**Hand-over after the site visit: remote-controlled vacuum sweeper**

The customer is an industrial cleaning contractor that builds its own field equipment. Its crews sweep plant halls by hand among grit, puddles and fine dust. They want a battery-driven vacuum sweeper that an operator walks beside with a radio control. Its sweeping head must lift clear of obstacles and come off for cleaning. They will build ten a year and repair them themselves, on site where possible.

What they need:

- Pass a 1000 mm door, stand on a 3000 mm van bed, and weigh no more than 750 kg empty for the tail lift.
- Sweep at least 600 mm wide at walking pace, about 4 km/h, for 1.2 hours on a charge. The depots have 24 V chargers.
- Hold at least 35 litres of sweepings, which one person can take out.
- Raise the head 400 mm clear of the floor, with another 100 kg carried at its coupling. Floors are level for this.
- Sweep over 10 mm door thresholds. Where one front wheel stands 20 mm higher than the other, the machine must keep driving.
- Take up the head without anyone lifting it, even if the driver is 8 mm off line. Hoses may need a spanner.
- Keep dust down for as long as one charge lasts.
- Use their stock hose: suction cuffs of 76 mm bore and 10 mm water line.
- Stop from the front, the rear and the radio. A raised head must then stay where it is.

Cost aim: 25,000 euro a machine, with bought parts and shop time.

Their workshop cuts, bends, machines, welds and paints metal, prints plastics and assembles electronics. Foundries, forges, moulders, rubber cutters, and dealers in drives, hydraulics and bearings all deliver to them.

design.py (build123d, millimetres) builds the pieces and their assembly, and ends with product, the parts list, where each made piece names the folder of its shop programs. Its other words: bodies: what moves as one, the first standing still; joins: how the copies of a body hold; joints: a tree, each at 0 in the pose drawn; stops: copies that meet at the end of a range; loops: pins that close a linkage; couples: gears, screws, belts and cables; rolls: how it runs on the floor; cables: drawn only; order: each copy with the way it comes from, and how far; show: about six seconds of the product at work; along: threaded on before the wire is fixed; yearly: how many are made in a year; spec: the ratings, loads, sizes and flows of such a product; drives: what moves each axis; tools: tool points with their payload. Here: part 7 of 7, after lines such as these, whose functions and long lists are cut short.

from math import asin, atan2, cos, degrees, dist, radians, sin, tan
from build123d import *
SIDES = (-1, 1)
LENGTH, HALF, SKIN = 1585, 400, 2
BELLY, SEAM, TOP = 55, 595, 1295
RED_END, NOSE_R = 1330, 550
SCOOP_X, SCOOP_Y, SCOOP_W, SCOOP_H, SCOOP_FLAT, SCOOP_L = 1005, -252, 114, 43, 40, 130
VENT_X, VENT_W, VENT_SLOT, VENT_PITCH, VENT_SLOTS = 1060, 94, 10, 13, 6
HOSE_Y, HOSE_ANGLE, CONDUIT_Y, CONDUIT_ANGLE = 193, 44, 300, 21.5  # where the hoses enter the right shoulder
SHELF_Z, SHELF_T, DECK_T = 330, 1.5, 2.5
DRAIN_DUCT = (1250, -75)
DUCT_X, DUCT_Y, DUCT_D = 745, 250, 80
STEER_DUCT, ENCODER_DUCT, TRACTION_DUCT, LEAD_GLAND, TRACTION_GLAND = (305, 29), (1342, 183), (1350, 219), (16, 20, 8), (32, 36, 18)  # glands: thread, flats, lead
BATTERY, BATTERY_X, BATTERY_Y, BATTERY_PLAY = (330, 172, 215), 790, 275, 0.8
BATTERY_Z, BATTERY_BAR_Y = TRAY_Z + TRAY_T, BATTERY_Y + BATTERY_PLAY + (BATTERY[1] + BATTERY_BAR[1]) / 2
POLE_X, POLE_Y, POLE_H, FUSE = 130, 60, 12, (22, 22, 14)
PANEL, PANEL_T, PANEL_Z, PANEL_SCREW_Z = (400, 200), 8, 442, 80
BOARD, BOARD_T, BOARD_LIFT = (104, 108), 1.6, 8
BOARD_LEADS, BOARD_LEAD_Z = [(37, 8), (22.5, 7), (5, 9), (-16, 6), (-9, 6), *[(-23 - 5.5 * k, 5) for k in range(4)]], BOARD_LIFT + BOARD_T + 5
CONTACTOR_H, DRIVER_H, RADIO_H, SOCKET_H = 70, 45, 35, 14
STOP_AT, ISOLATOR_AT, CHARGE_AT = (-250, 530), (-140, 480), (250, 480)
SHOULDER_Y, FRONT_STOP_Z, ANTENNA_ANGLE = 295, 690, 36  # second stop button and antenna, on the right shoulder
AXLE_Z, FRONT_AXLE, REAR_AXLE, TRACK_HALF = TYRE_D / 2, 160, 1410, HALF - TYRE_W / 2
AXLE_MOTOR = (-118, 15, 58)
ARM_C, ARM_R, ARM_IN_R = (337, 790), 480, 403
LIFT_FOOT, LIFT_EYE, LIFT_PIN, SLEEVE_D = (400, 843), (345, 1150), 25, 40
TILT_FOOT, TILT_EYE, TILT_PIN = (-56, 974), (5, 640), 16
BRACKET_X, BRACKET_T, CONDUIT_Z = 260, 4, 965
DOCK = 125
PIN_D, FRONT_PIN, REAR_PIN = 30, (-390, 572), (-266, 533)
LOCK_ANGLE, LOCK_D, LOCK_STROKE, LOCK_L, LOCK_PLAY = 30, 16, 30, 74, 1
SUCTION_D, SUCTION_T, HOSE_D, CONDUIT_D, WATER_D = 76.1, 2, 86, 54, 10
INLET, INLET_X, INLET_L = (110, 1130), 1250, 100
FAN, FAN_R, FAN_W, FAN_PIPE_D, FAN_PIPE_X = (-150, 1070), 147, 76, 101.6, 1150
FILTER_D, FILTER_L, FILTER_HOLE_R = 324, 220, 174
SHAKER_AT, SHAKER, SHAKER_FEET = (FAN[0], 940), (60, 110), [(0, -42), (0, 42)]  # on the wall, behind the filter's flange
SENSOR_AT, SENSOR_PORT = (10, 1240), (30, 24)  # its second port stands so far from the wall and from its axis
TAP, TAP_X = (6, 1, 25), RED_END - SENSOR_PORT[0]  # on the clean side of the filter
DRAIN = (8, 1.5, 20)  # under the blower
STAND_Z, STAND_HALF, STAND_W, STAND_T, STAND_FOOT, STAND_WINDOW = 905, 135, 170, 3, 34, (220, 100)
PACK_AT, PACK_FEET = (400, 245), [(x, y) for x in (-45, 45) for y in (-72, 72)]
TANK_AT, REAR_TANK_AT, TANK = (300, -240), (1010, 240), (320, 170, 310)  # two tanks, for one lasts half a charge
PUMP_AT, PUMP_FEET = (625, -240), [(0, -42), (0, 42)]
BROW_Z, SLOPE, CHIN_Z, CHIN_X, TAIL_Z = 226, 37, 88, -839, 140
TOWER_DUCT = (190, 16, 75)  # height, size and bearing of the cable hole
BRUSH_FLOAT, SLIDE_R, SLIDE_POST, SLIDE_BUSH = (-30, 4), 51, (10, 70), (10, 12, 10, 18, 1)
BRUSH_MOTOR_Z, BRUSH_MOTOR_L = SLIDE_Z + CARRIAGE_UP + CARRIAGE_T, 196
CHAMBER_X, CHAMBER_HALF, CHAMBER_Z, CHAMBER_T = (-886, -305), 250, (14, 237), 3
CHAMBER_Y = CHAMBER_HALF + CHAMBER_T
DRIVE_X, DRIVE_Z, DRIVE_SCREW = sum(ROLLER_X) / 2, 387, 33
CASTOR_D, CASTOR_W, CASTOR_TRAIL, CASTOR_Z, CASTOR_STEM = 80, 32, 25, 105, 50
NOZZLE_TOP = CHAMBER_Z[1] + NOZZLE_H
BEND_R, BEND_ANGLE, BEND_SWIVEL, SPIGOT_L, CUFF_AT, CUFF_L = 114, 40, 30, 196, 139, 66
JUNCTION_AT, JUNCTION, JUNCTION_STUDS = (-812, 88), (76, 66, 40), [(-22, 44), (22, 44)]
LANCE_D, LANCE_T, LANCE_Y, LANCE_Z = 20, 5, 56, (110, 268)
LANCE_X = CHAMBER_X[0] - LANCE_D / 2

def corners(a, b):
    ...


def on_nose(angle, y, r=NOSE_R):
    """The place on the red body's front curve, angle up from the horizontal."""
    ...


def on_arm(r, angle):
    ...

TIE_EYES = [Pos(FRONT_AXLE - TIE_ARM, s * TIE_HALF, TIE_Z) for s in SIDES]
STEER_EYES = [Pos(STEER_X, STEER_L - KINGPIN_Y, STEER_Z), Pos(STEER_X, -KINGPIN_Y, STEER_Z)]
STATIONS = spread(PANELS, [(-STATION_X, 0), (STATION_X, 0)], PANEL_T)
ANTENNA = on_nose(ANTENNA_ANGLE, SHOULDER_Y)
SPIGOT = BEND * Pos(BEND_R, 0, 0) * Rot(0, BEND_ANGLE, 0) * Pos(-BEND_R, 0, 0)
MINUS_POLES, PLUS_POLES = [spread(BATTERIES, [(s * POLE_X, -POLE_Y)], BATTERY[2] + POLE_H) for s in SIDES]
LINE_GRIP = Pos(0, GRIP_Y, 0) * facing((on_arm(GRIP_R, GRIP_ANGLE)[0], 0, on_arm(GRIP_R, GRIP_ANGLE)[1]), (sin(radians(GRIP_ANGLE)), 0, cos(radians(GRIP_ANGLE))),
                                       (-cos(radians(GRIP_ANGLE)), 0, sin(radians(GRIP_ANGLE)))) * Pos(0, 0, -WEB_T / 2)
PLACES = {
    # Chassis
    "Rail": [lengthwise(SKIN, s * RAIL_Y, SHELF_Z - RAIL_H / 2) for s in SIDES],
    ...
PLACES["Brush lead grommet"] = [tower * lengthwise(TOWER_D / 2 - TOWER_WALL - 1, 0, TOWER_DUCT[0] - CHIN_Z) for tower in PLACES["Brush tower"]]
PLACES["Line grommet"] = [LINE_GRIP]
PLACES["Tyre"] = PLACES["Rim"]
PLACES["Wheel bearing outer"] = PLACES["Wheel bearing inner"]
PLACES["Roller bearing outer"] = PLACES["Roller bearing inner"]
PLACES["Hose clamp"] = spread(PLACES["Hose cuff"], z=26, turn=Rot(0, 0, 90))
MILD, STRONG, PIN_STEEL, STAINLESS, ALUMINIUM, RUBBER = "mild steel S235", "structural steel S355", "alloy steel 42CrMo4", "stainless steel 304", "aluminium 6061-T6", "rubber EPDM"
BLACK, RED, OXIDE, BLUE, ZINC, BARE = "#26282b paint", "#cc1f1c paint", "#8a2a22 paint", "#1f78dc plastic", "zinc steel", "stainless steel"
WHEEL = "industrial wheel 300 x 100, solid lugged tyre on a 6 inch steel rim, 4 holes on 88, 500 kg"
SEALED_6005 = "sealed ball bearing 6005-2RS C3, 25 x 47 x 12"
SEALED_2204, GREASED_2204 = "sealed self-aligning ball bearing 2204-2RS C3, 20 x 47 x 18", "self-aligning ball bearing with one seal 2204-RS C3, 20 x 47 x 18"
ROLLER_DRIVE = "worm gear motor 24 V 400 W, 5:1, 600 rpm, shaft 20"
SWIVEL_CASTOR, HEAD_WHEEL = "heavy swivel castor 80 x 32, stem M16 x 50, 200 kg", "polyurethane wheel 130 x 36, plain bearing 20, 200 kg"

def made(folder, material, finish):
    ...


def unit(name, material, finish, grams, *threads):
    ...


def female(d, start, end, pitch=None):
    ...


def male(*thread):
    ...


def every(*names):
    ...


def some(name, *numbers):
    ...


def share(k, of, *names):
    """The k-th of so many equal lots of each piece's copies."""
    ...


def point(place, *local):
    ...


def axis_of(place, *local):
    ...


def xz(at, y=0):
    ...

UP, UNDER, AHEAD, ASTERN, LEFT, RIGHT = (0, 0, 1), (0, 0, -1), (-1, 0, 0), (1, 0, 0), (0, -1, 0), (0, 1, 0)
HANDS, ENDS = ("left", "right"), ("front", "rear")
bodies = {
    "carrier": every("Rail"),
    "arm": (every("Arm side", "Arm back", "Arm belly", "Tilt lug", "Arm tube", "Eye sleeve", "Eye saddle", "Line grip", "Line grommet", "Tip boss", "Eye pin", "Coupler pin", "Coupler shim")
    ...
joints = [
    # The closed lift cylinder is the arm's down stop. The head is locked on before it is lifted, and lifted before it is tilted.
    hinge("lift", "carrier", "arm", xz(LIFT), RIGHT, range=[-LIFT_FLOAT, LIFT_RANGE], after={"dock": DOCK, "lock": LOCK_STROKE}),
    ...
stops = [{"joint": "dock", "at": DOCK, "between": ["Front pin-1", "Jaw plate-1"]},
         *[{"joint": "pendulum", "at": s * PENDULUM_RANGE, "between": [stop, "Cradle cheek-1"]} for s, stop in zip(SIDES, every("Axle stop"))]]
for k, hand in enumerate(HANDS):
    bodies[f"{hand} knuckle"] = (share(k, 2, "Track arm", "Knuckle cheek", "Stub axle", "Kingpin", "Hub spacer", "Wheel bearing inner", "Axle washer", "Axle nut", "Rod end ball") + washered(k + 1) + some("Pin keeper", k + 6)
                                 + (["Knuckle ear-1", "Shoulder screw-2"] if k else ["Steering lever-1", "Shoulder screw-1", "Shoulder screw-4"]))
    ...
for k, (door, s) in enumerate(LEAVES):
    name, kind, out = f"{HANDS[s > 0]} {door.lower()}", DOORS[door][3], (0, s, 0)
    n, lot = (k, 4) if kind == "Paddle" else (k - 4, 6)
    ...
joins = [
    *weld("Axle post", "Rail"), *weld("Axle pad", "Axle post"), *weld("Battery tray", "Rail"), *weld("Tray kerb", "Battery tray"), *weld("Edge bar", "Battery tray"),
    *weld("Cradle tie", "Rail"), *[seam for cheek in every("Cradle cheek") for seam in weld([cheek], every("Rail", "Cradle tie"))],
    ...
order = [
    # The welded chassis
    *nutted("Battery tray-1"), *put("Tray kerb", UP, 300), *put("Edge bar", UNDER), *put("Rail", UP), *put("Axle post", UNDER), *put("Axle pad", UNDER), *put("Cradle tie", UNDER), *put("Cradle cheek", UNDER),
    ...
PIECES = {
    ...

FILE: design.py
    "Bearing plate screw": {"bought": "ISO7380 M6x16", "finish": BARE},
    "Idler housing": made("idler_housing", ALUMINIUM, OXIDE),
    "Idler screw": {"bought": "ISO7380 M6x25", "finish": BARE},
    "Grease nipple": unit("extended grease nipple M6 x 60", "steel", ZINC, 14, male(6, 0, -6)),
    "Drive plate": made("drive_plate", STAINLESS, BARE),
    "Drive plate screw": {"bought": "ISO7380 M6x16", "finish": BARE},
    "Drive tie": made("drive_tie", STAINLESS, BARE),
    "Drive tie screw": {"bought": "ISO7380 M6x16", "finish": BARE},
    "Jack lug": made("jack_lug", STAINLESS, BARE),
    "Jack screw": {"bought": "ISO4017 M6x60", "finish": BARE},
    "Jack nut": {"bought": "ISO4032 M6", "finish": BARE},
    "Roller motor": unit(ROLLER_DRIVE, "aluminium", "#35443f paint", 4800, *[female(6, (x, s * 40, z), (x, s * 28, z)) for x, z in corners(DRIVE_SCREW, DRIVE_SCREW) for s in SIDES]),
    "Roller motor screw": {"bought": "ISO7380 M6x16", "finish": BARE},
    "Roller motor shaft": unit(ROLLER_DRIVE, "steel", "steel", 520),
    "Pulley": made("pulley", ALUMINIUM, "aluminium"),
    "Set screw": {"bought": "ISO4026 M6x10"},
    "Belt": {**unit("V-belt SPZ 862, 9.7 x 8", "rubber", "black rubber", 60), "flexible": True},
    "Skirt": made("skirt", RUBBER, "black rubber"),
    "Front flap": made("front_flap", RUBBER, "black rubber"),
    "Skirt strip": made("skirt_strip", STAINLESS, BARE),
    "Skirt screw": {"bought": "ISO7380 M5x12", "finish": BARE},
    "Castor bracket": made("castor_bracket", STAINLESS, BARE),
    "Nose plate": made("nose_plate", STAINLESS, BARE),
    "Nose skid": made("nose_skid", STAINLESS, BARE),
    "Castor boss": made("castor_boss", STAINLESS, BARE),
    "Nose screw": {"bought": "ISO7380 M6x16", "finish": BARE},
    "Nose nut": {"bought": "ISO7040 M6", "finish": BARE},
    "Castor nut": {"bought": "ISO4035 M16", "finish": BARE},
    "Castor stem": unit(SWIVEL_CASTOR, "steel", ZINC, 170, male(16, 0, CASTOR_STEM)),
    "Castor fork": unit(SWIVEL_CASTOR, "steel", ZINC, 280),
    "Castor wheel": unit(SWIVEL_CASTOR, "polyurethane", "dark grey plastic", 200),
    "Head wheel": unit(HEAD_WHEEL, "aluminium", "aluminium", 450),
    "Head tread": unit(HEAD_WHEEL, "polyurethane", "#262c5c plastic", 260),
    "Flange gasket": made("flange_gasket", "foam", "black rubber"),
    "Elbow flange": made("elbow_flange", STAINLESS, BARE),
    "Flange bolt": {"bought": "ISO4017 M6x16", "finish": BARE},
    "Weld bend": unit("butt-weld bend 76.1 x 2, 1.5 D, 40 degrees", STAINLESS, BARE, 295),
    "Hose spigot": made("hose_spigot", STAINLESS, BARE),
    "Hose cuff": unit("soft cuff of the suction hose, bore 76", "rubber", BLUE, 120),
    "Junction box": unit("junction box IP66 with terminals 40 A, four glands and conduit fitting NW48", "aluminium", "grey paint", 420),
    "Junction stud": {"bought": "STUD M6x15", "finish": BARE},
    "Junction nut": {"bought": "ISO7040 M6", "finish": BARE},
    "Water coupling": unit("quick coupling for 10 mm hose, M12", "stainless steel", "chrome", 90, male(12, 0, -10)),
    "Spray nozzle": unit("spray nozzle 0.4 l/min with anti-drip valve, M12", "brass", "brass", 22, male(12, 0, -10)),
    "Brush lead grommet": unit("rubber grommet 16 x 4", "rubber", "black rubber", 2),
    "Line grommet": unit("gripping rubber grommet 16 x 4 for a 10 mm line", "rubber", "black rubber", 2),
    "Tyre": unit(WHEEL, "rubber", "#2e2a2b rubber", 3600),
    "Wheel bearing outer": unit(SEALED_6005, "bearing steel 100Cr6", "steel", 55),
    "Roller bearing outer": unit(SEALED_2204, "bearing steel 100Cr6", "steel", 100),
    "Hose clamp": unit("two-bolt hose clamp 88", "steel", "brass", 260),
}


def stations(route, body="carrier"):
    """Pairs each point of a route with the body named last before it."""
    for item in route:
        body = item if isinstance(item, str) else body
        if not isinstance(item, str):
            yield body, Vector(*item)


def strung(d, finish, through):
    return {"d": d, "finish": finish, "through": [[body, [round(v, 2) for v in at], [round(v, 4) for v in way.normalized()]] for body, at, way in through]}


def lead(d, finish, *route):
    """A cable laid in straight runs, its corners rounded to 3.2 diameters."""
    on, at = zip(*stations(route))
    ways = [(b - a).normalized() for a, b in zip(at, at[1:])]
    through = [(on[0], at[0], ways[0])]
    for body, corner, a, b in zip(on[1:], at[1:], ways, ways[1:]):
        back = 3.2 * d * tan(radians(a.get_angle(b)) / 2)
        through += [(body, corner - a * back, a), (body, corner + b * back, b)]
    through.append((on[-1], at[-1], ways[-1]))
    return strung(d, finish, [p for p, before in zip(through, [None, *through]) if not before or (p[1] - before[1]).length > 1])


def hose(d, finish, start, end, *route):
    """A hose that hangs in one sweep through its points; start and end are its headings there."""
    on, at = zip(*stations(route))
    ways = [(b - a).normalized() / (b - a).length for a, b in zip(at, at[1:])]
    return strung(d, finish, zip(on, at, [Vector(*start), *[a + b for a, b in zip(ways, ways[1:])], Vector(*end)]))


def socket(station, u, v=0):
    """A socket on the face of a panel unit, u toward the machine's rear and v up."""
    x, y, z = point(STATIONS[station], 0, 0, (0, CONTACTOR_H, DRIVER_H, DRIVER_H, RADIO_H, DRIVER_H)[station] + SOCKET_H)
    return x + u, y, z + v


def out(station, u, v, y):
    """From a socket straight out to the lane at y."""
    x, face, z = socket(station, u, v)
    return (x, face, z), (x, y, z)


def from_board(k, x):
    """The control board's k-th lead, from its plug straight ahead to x."""
    edge, y, z = point(STATIONS[0], -BOARD[0] / 2, BOARD_LEADS[k][0], BOARD_LEAD_Z)
    return (edge, y, z), (x, y, z)


def in_arm(r, y, last):
    """Down the inside of the arm, from its root to the angle last."""
    return ["arm", (440, y, ARM_C[1] + r), *[xz(on_arm(r, angle), y) for angle in range(80, last - 1, -20)]]


def valve(k, s):
    """The place of a port of the k-th valve of the hydraulic pack."""
    return PACK_AT[0] + 16 * s, PACK_AT[1] + 42 * (k - 1), SEAM + 189


POWER, PLUS, SIGNAL, OIL, WATER = "black rubber", "red rubber", "grey plastic", "black rubber", "#2a2a80 plastic"
LUG_Z, FUSE_Z = BATTERY_Z + BATTERY[2] + POLE_H + 5.5, BATTERY_Z + BATTERY[2] + POLE_H + FUSE[2] / 2
MINUS_X, PLUS_X = [[pole.position.X for pole in poles] for poles in (MINUS_POLES[::2], PLUS_POLES[1::2])]  # the free poles of the left and the right string
POLE_LINE = BATTERY_Y + POLE_Y
RAM, TILT_RAM_AT, LOCK_RAM_AT = PLACES["Lift cylinder"][0], PLACES["Tilt cylinder"][0], PLACES["Lock cylinder"][0]
GLAND_Z, SIDE_GLAND = CHAMBER_Z[1] + 10, (JUNCTION_AT[1] + JUNCTION[1] / 2, CHAMBER_Z[1] + 28)
# A brush motor's lead enters its tower, and comes down on the motor in a loop that follows the float.
TOWER_LEADS = [[*[point(tower, r, 0, z - CHIN_Z) for r, z in ((125, TOWER_DUCT[0]), (46, TOWER_DUCT[0]))], f"{hand} carriage",
                *[point(tower, r, 0, BRUSH_MOTOR_Z + BRUSH_MOTOR_L + up - CHIN_Z) for r, up in ((46, 50), (-10, 50), (-10, 0))]] for hand, tower in zip(HANDS, PLACES["Brush tower"])]

# Supply: four 12 V 100 Ah blocks in two strings, each with a 125 A fuse on its plus pole, give the 24 V main rail (110 A, 200 A peak) through
#   35 mm2 cables to the contactor unit: isolator, main contactor, a fuse for each branch. The charging socket (30 A fuse) lies ahead of the contactor.
#   The left string has its plus pole at the rear and the right one at the front, so the two cables that pair them cross under the shelf.
# Control rail: 24 V, 3 A fuse ahead of the contactor, through the key switch to the control board, which makes 5 V 0.5 A for its logic and the sensors.
# Coil rail: 24 V, 7.5 A fuse behind the contactor, to the control board for the valves, the pack's relay, the water pump and the shaker.
# Stop circuit: the contactor's coil runs through both contacts of the rear stop button, of the front one, and of the receiver's safety relay, which opens
#   at the transmitter's stop and when the radio is lost, and through the charging socket's pilot contact, which the charger's plug opens.
#   Any of them cuts every motor and valve coil, whatever the board does: the spring brake closes, and the shut valves keep the arm where it is.
#   The coil's freewheel diode lies on the board straight across the coil, behind all these contacts.
# Traction motor (42 A, 105 A peak): 100 A slow fuse, traction driver 150 A, 2 x 16 mm2; its brake and encoder: the same driver, 6 x 0.5 mm2.
# Fan motor (46 A): 63 A fuse, fan driver 70 A, 3 x 10 mm2 with Hall wires.
# Roller motors (17 A, 34 A peak) and brush motors (4 A, 10 A peak): 63 A fuse, DC motor driver, cables of 4 x 4 and 4 x 1.5 mm2, conduit socket, conduit,
#   junction box, then 2 x 4 and 2 x 1 mm2. Steering actuator (6 A) with its potentiometer: fifth channel of that driver.
# Hydraulic pack (42 A): 50 A fuse, 2 x 6 mm2; its motor relay and six valve coils (0.8 A): board outputs 1 to 7.
#   Float valve (0.8 A), output 11: it joins the piston sides of the lift and tilt rams to the accumulator, and their rod sides to the tank. Whenever the pump runs,
#   it fills the accumulator to the reducing valve's 26 bar. The rams then carry most of the head, and leave 90 N on its castor and 130 N on each of its wheels.
#   The board shuts this valve while the rams' sensors show the head more than 3 degrees nose down. Without current all valves are shut.
# Water pump (1.3 A): board output 8. Filter shaker (1.3 A), run with the fan off once the filter has dropped over 1.5 kPa: output 9. Contactor coil (0.5 A): output 10.
# Lift and tilt position, lock switches and the pressure drop across the filter: board inputs.
# CAN with the control rail: control board, traction driver, fan driver, radio receiver, DC motor driver, in one line. Antenna: coaxial lead to the receiver.
# A pair or bundle is drawn as one cable, without its lugs, keyed plugs and the ties that hold it to the frame every 250 mm
cables = [
    # Suction hose, cable conduit and water line to the head; the first two are ribbed
    hose(HOSE_D, BLUE, axis_of(SPIGOT), ASTERN, "head", point(SPIGOT, 0, 0, CUFF_AT + CUFF_L), (-392, 188, 850), "carrier", (-100, 190, 1062), point(on_nose(HOSE_ANGLE - 0.6, HOSE_Y)), (560, 222, INLET[1]),
         point(PLACES["Hose cuff"][1], 0, 0, CUFF_L)),
    hose(CONDUIT_D, "#1b2030 plastic", UP, ASTERN, "head", (*JUNCTION_AT, CHAMBER_Z[1] + JUNCTION[2] + 14), (-812, 90, 410), (-772, 160, 612), (-590, 255, 745), (-340, 315, 822),
         "carrier", point(on_nose(CONDUIT_ANGLE, CONDUIT_Y)), (BRACKET_X - 70, CONDUIT_Y, CONDUIT_Z)),
    hose(WATER_D, WATER, UP, UNDER, "head", (LANCE_X, LANCE_Y, LANCE_Z[1] + 80), (-905, 42, 435), (-874, 5, 543), (-733, -12, 656), "arm", (-362, -18, 805), (-124, -32, 932), point(LINE_GRIP, 0, 0, -10), point(LINE_GRIP, 0, 0, 14),
         xz(on_arm(448, 45), -74),
         xz(on_arm(448, 70), -74), (410, -74, 1230), (470, -72, 1140), "carrier", (490, -128, 1020), (520, -205, 940), (PUMP_AT[0] - 62, PUMP_AT[1], 780), (PUMP_AT[0] - 62, PUMP_AT[1], SEAM + 64)),
    lead(12, WATER, (TANK_AT[0] + TANK[0] / 2, TANK_AT[1], SEAM + 34), (PUMP_AT[0] - 82, PUMP_AT[1], SEAM + 34)),
    # Between the two tanks, behind the towers and over the dams
    lead(12, WATER, (TANK_AT[0] + TANK[0] / 2, -180, SEAM + 34), (650, -180, SEAM + 34), (650, 210, SEAM + 34), (REAR_TANK_AT[0] - TANK[0] / 2, 210, SEAM + 34)),
    # Drain of the blower, and the sensor's line to the filter's clean side
    lead(8, WATER, (VENT_X, FAN[0], STAND_Z - DRAIN[2]), (VENT_X, FAN[0], 820), (*DRAIN_DUCT, 670), (*DRAIN_DUCT, SHELF_Z - 60)),
    lead(8, SIGNAL, (TAP_X, SENSOR_AT[0] - SENSOR_PORT[1], SENSOR_AT[1]), (TAP_X, FAN[0], SENSOR_AT[1]), point(PLACES["Pressure tap"][0], 0, 0, TAP[2])),
    # Batteries
    *[lead(11, POWER, point(PLUS_POLES[k], 9, 0, -4), point(MINUS_POLES[k + 1], -9, 0, -4)) for k in (0, 2)],
    *[lead(11, finish, (left, r - POLE_LINE, z), (left, -166, z), (left, -166, low), (right, 166, low), (right, 166, z), (right, POLE_LINE - r, z))
      for (left, right), r, z, low, finish in ((MINUS_X, 0, LUG_Z, 200, POWER), (PLUS_X, FUSE[0] / 2, FUSE_Z, 170, PLUS))],
    lead(11, PLUS, (PLUS_X[0] - FUSE[0] / 2, -POLE_LINE, FUSE_Z), (1040, -POLE_LINE, FUSE_Z), (950, -DUCT_Y - 8, FUSE_Z), (DUCT_X + 14, -DUCT_Y - 8, FUSE_Z), (DUCT_X + 14, -DUCT_Y - 8, 380), (900, -290, 407),
         *out(1, -36, -35, -290)[::-1]),
    lead(11, POWER, (MINUS_X[0], -POLE_LINE, LUG_Z), (630, -DUCT_Y - 8, LUG_Z), (DUCT_X - 14, -DUCT_Y - 8, LUG_Z), (DUCT_X - 14, -DUCT_Y - 8, 400), (880, -315, 425), (1000, -315, 407), *out(1, -12, -35, -315)[::-1]),
    # Main rail
    lead(18, POWER, *out(1, 36, -35, -305), (1385, -305, 407), (1385, 300, 407), *out(2, 30, 0, 300)[::-1]),
    lead(15, POWER, *out(1, 12, -35, -335), (1415, -335, 407), (1415, 335, 407), *out(3, 36, 0, 335)[::-1]),
    lead(15, POWER, *out(1, -36, 0, -295), (900, -295, 460), (650, -295, 460), (650, 300, 460), *out(5, 20, 0, 300)[::-1]),
    lead(12, POWER, *out(1, -36, 35, -290), (820, -290, 500), (820, DUCT_Y - 16, 500), (DUCT_X - 10, DUCT_Y - 16, 500), (DUCT_X - 10, DUCT_Y - 16, SEAM + 82), (PACK_AT[0] + 225, DUCT_Y - 16, SEAM + 82)),
    lead(12, POWER, *out(1, 36, 0, -290), (1445, -290, 442), (1445, CHARGE_AT[0], CHARGE_AT[1]), (LENGTH - 40, *CHARGE_AT)),
    # Control rail and stop circuit
    lead(7, SIGNAL, *out(1, 36, 35, -275), (1470, -275, 477), (1470, *ISOLATOR_AT), (LENGTH - 50, *ISOLATOR_AT)),
    lead(7, SIGNAL, *out(1, 12, 35, -320), (1440, -320, 477), (1495, *STOP_AT), (LENGTH - 50, *STOP_AT)),
    lead(6, SIGNAL, (LENGTH - 32, STOP_AT[0] + 10.5, STOP_AT[1]), (LENGTH - 32, 100, STOP_AT[1]), (LENGTH - 32, 180, CHARGE_AT[1]), (LENGTH - 32, CHARGE_AT[0] - 10.5, CHARGE_AT[1])),
    lead(7, SIGNAL, *out(1, -12, 0, -325), (680, -325, PANEL_Z), (680, 270, PANEL_Z), *out(4, 30, 0, 270)[::-1]),
    lead(6, SIGNAL, *out(4, 0, 32, 262), (DUCT_X + 1, DUCT_Y + 2, 474), (DUCT_X + 1, DUCT_Y + 2, 740), (680, 345, 740), (150, 345, 700), (100, SHOULDER_Y, FRONT_STOP_Z), (50, SHOULDER_Y, FRONT_STOP_Z)),
    lead(8, SIGNAL, *from_board(0, 920), (920, -345, 478), *out(1, -12, 35, -345)[::-1]),
    # Antenna
    lead(5, POWER, *out(4, 32, 32, 243), (DUCT_X - 23, 243, 474), (DUCT_X - 23, 243, 900), (660, 335, 1040), point(ANTENNA, 0, 0, -80), point(ANTENNA, 0, 0, -30)),
    # CAN
    lead(7, SIGNAL, *from_board(1, 880), (880, -100, 530), (880, 260, 530), (1154, 260, 530), *out(2, -38, 0, 260)[::-1]),
    lead(7, SIGNAL, *out(2, -22, 0, 240), (1170, 240, 385), (1044, 240, 385), *out(3, 16, 0, 240)[::-1]),
    lead(7, SIGNAL, *out(3, -38, 0, 240), (860, 240, 410), *out(4, 30, -32, 240)[::-1]),
    lead(7, SIGNAL, *out(4, -30, 0, 245), *out(5, 42, 0, 245)[::-1]),
    # Motors
    lead(18, POWER, *out(2, 4, 0, 275), (1275, 275, 530), (*TRACTION_DUCT, 530), (*TRACTION_DUCT, AXLE_Z + AXLE_MOTOR[1] + 34)),
    lead(7, SIGNAL, *out(2, 45, 0, 246), (1290, 246, 425), (1325, 195, 415), (*ENCODER_DUCT, 390), (*ENCODER_DUCT, AXLE_Z + AXLE_MOTOR[1] + 34)),
    lead(15, POWER, *out(3, -12, 0, 275), (DUCT_X + 18, DUCT_Y + 10, 480), (DUCT_X + 18, DUCT_Y + 10, 900), (DUCT_X + 18, FAN[0], FAN[1]), (VENT_X - FAN_W / 2 - 140, *FAN)),
    lead(8, POWER, *out(5, -38, 0, 250), (140, 250, 442), (140, STEER_DUCT[1], 442), (*STEER_DUCT, 442), (*STEER_DUCT, 298), "steering actuator", point(PLACES["Steering actuator"][0], 46, 50, 39)),
    *[lead(d, POWER, *out(5, u, 0, y), (DUCT_X + x, y, 400), (DUCT_X + x, DUCT_Y + v, 530), (DUCT_X + x, DUCT_Y + v, CONDUIT_Z + z), (560, CONDUIT_Y + 10, CONDUIT_Z + z), (BRACKET_X + 30, CONDUIT_Y + 10, CONDUIT_Z + z))
      for d, u, y, x, v, z in ((12, -4, 330, -22, 10, -7), (9, -20, 350, -6, 24, 7))],
    lead(6, POWER, "head", (JUNCTION_AT[0] - JUNCTION[0] / 2, JUNCTION_AT[1] + 20, GLAND_Z), (*TOWER_LEADS[1][0][:2], GLAND_Z), *TOWER_LEADS[1]),

    lead(6, POWER, "head", (JUNCTION_AT[0] + 22, *SIDE_GLAND), (JUNCTION_AT[0] + 22, 152, SIDE_GLAND[1]), (-745, 152, NOZZLE_TOP + 8), (-745, -125, NOZZLE_TOP + 8), (-840, -125, GLAND_Z), (*TOWER_LEADS[0][0][:2], GLAND_Z), *TOWER_LEADS[0]),
    *[lead(11, POWER, "head", (JUNCTION_AT[0] + u, *SIDE_GLAND), (JUNCTION_AT[0] + u, y, SIDE_GLAND[1]), (-700, y, 300), (-600, y - 60, 300), (DRIVE_X + 180, s * 100, DRIVE_Z - 60), (DRIVE_X + 180, s * (CHAMBER_Y - 79), DRIVE_Z - 30))
      for s, u, y in ((-1, 0, 175), (1, -22, 195))],
    # Valves, pump, shaker and sensors
    lead(9, SIGNAL, *from_board(2, 855), (855, -90, 530), (DUCT_X + 12, 120, 535), (DUCT_X + 12, DUCT_Y - 14, 535), (DUCT_X + 12, DUCT_Y - 14, SEAM + 169), (PACK_AT[0] + 75, PACK_AT[1], SEAM + 169)),
    lead(6, SIGNAL, *from_board(3, DUCT_X - 20), (DUCT_X - 20, -DUCT_Y + 10, 520), (DUCT_X - 20, -DUCT_Y + 10, SEAM + 33), (PUMP_AT[0] + 50, PUMP_AT[1], SEAM + 33)),
    lead(6, SIGNAL, *from_board(4, DUCT_X + 24), (DUCT_X + 20, -DUCT_Y - 12, 520), (DUCT_X + 20, -DUCT_Y - 12, 700), (900, -340, 700), (RED_END - 33, -340, 700), (RED_END - 33, -340, SHAKER_AT[1]),
         (RED_END - 33, SHAKER_AT[0] - SHAKER[1] / 2, SHAKER_AT[1])),
    lead(5, SIGNAL, *from_board(5, DUCT_X + 16), (DUCT_X + 16, -DUCT_Y + 18, 440), (DUCT_X + 16, -DUCT_Y + 18, 700), (900, SENSOR_AT[0], 700), (1220, SENSOR_AT[0], 700), (1220, *SENSOR_AT), (RED_END - 52, *SENSOR_AT)),
    lead(5, SIGNAL, *from_board(6, DUCT_X + 4), (DUCT_X + 4, -DUCT_Y + 8, 520), (DUCT_X + 4, -DUCT_Y + 8, 720), (480, -180, 740), (480, -70, 740), (450, -60, 860), "lift cylinder", point(RAM, 33, -55, 85), point(RAM, 33, -15, 85)),
    lead(5, SIGNAL, *from_board(7, DUCT_X - 8), (DUCT_X - 8, -DUCT_Y + 20, 520), (DUCT_X - 8, -DUCT_Y + 20, 1020), (560, -230, 1020), (460, -200, 1020), (460, -58, 1020), *in_arm(448, -58, 40),
         "tilt cylinder", point(TILT_RAM_AT, 20, -52, 76), point(TILT_RAM_AT, 20, -15, 76)),
    lead(5, SIGNAL, *from_board(8, DUCT_X - 8), (DUCT_X - 8, -DUCT_Y - 16, 520), (DUCT_X - 8, -DUCT_Y - 16, 1045), (470, -200, 1045), (470, -90, 1045), *in_arm(462, -90, 0),
         "coupler", point(LOCK_RAM_AT, 0, 45, 14), point(LOCK_RAM_AT, 0, 16, 14)),
    # Hydraulic hoses, DN5 with G1/4 ends
    *[lead(10, OIL, valve(0, s), (valve(0, s)[0], valve(0, s)[1], 850 + 10 * s), (484 + 14 * s, 175, 850 + 10 * s), (484 + 14 * s, 175, 745), (484 + 14 * s, 70, 745), (484 + 14 * s, 70, 880),
           "lift cylinder", point(RAM, 33, 70, 85 + 16 * s), point(RAM, 33, 15, 85 + 16 * s)) for s in SIDES],
    *[lead(10, OIL, valve(1, s), (valve(1, s)[0], valve(1, s)[1], 1025 + 12 * s), (466, 180, 1025 + 12 * s), (466, 62 + 7 * s, 1025 + 12 * s), *in_arm(458, 62 + 7 * s, 40),
           "tilt cylinder", point(TILT_RAM_AT, 24, 62 + 7 * s, 76 + 14 * s), point(TILT_RAM_AT, 24, 15, 76 + 14 * s)) for s in SIDES],
    *[lead(10, OIL, valve(2, s), (valve(2, s)[0], valve(2, s)[1], 1025 + 12 * s), (494, 250, 1025 + 12 * s), (494, 86 + 7 * s, 1025 + 12 * s), *in_arm(448 + 10 * s, 86 + 7 * s, 0),
           "coupler", point(LOCK_RAM_AT, 10 * s, 62, 34), point(LOCK_RAM_AT, 10 * s, 16, 34)) for s in SIDES],
]


product = {
    "name": "Vacuum sweeping robot",
    "yearly": 10,
    "pieces": PIECES,
    "bodies": bodies,
    "joins": joins,
    "joints": joints,
    "stops": stops,
    "loops": [{"between": ["lift rod", "arm"], "at": xz(LIFT_EYE), "axis": RIGHT}, {"between": ["tilt rod", "coupler"], "at": xz(TILT_EYE), "axis": RIGHT},
              {"between": ["tie rod", "right knuckle"], "at": point(TIE_EYES[1]), "axis": UP}, {"between": ["steering rod", "left knuckle"], "at": point(STEER_EYES[1]), "axis": UP}],
    "couples": [{"follows": f"{end} roller", "drive": f"{end} roller drive", "between": some("Pulley", k + 1, k + 3), "belt": f"Belt-{k + 1}"} for k, end in enumerate(ENDS)],
    "rolls": {"along": AHEAD, "wheels": [*[[f"{end} {hand} wheel", f"Tyre-{2 * i + k + 1}"] for i, end in enumerate(ENDS) for k, hand in enumerate(HANDS)],
                                         *[[f"{hand} head wheel", f"Head tread-{k + 1}"] for k, hand in enumerate(HANDS)], ["castor wheel", "Castor wheel-1"]]},
    "drives": [
        *[{"joint": f"rear {hand} wheel", "by": ["Transaxle-1", f"Half shaft-{k + 1}"], "with": f"rear {HANDS[1 - k]} wheel", "rated": 60, "peak": 150, "speed": 420, "brake": True} for k, hand in enumerate(HANDS)],
        {"joint": "steer", "by": every("Steering actuator", "Steering rod"), "rated": 120, "peak": 140, "speed": 20, "brake": True},
        {"joint": "lift", "by": every("Lift cylinder", "Lift rod"), "rated": 3000, "peak": 3600, "speed": 8, "brake": True},
        {"joint": "tilt", "by": every("Tilt cylinder", "Tilt rod"), "rated": 790, "peak": 950, "speed": 10, "brake": True},
        {"joint": "lock", "by": every("Lock cylinder", "Lock rod"), "rated": 2000, "peak": 2400, "speed": 20, "brake": True},
        *[{"joint": f"{hand} brush", "by": share(k, 2, "Brush motor", "Brush shaft"), "rated": 6, "peak": 14, "speed": 720} for k, hand in enumerate(HANDS)],
        *[{"joint": f"{end} roller drive", "by": share(k, 2, "Roller motor", "Roller motor shaft"), "rated": 5, "peak": 10, "speed": 3600} for k, end in enumerate(ENDS)],
        {"joint": "fan", "by": every("Fan housing", "Fan impeller"), "rated": 1.1, "peak": 1.6, "speed": 48000},
    ],
    "tools": [{"on": "Jaw plate-1", "at": [FRONT_PIN[0] + DOCK, 0, FRONT_PIN[1]], "payload_kg": 100}],  # on top of the head's own weight, on level floors
    "cables": cables,
    "order": order,
    "show": [
        {"move": {"roll": DOCK, "dock": DOCK}, "seconds": 1},
        {"move": {"lock": LOCK_STROKE}, "seconds": 0.4},
        {"move": {"roll": 725, "left brush": 720, "right brush": 720, "front roller drive": 1440, "rear roller drive": 1440, "fan": 2880}, "seconds": 2.2, "steady": True},
        {"move": {"lift": 30, "tilt": -18, "left carriage": BRUSH_FLOAT[0], "right carriage": BRUSH_FLOAT[0]}, "seconds": 1.4},
        {"move": {"steer": 25}, "seconds": 0.5},
        {"move": {"steer": 0, "lift": 0, "tilt": 0, "left carriage": 0, "right carriage": 0}, "seconds": 1.3},
    ],
    "spec": {"grams": 585000, "volts": 24, "watts": 2600, "run_hours": 1.2, "loads": [{"on": jaw, "newtons": 500, "way": UNDER} for jaw in every("Jaw plate")], "flows": [
        {"of": "air", "in": [DRIVE_X, 0, 150], "out": point(SPIGOT, 0, 0, SPIGOT_L - 10), "bore": 68},
        {"of": "air", "in": [INLET_X + 10, *INLET], "out": [RED_END + 100, FAN[0], FAN[1] - FILTER_D / 2 - 20], "bore": 70},
        {"of": "air", "in": [RED_END - 20, *FAN], "out": [VENT_X, SCOOP_Y, TOP - 12]},
        {"of": "water", "bar": 4, "in": [LANCE_X, LANCE_Y, LANCE_Z[1] + 70], "out": [LANCE_X, LANCE_Y, LANCE_Z[0]], "bore": 5}]},
}
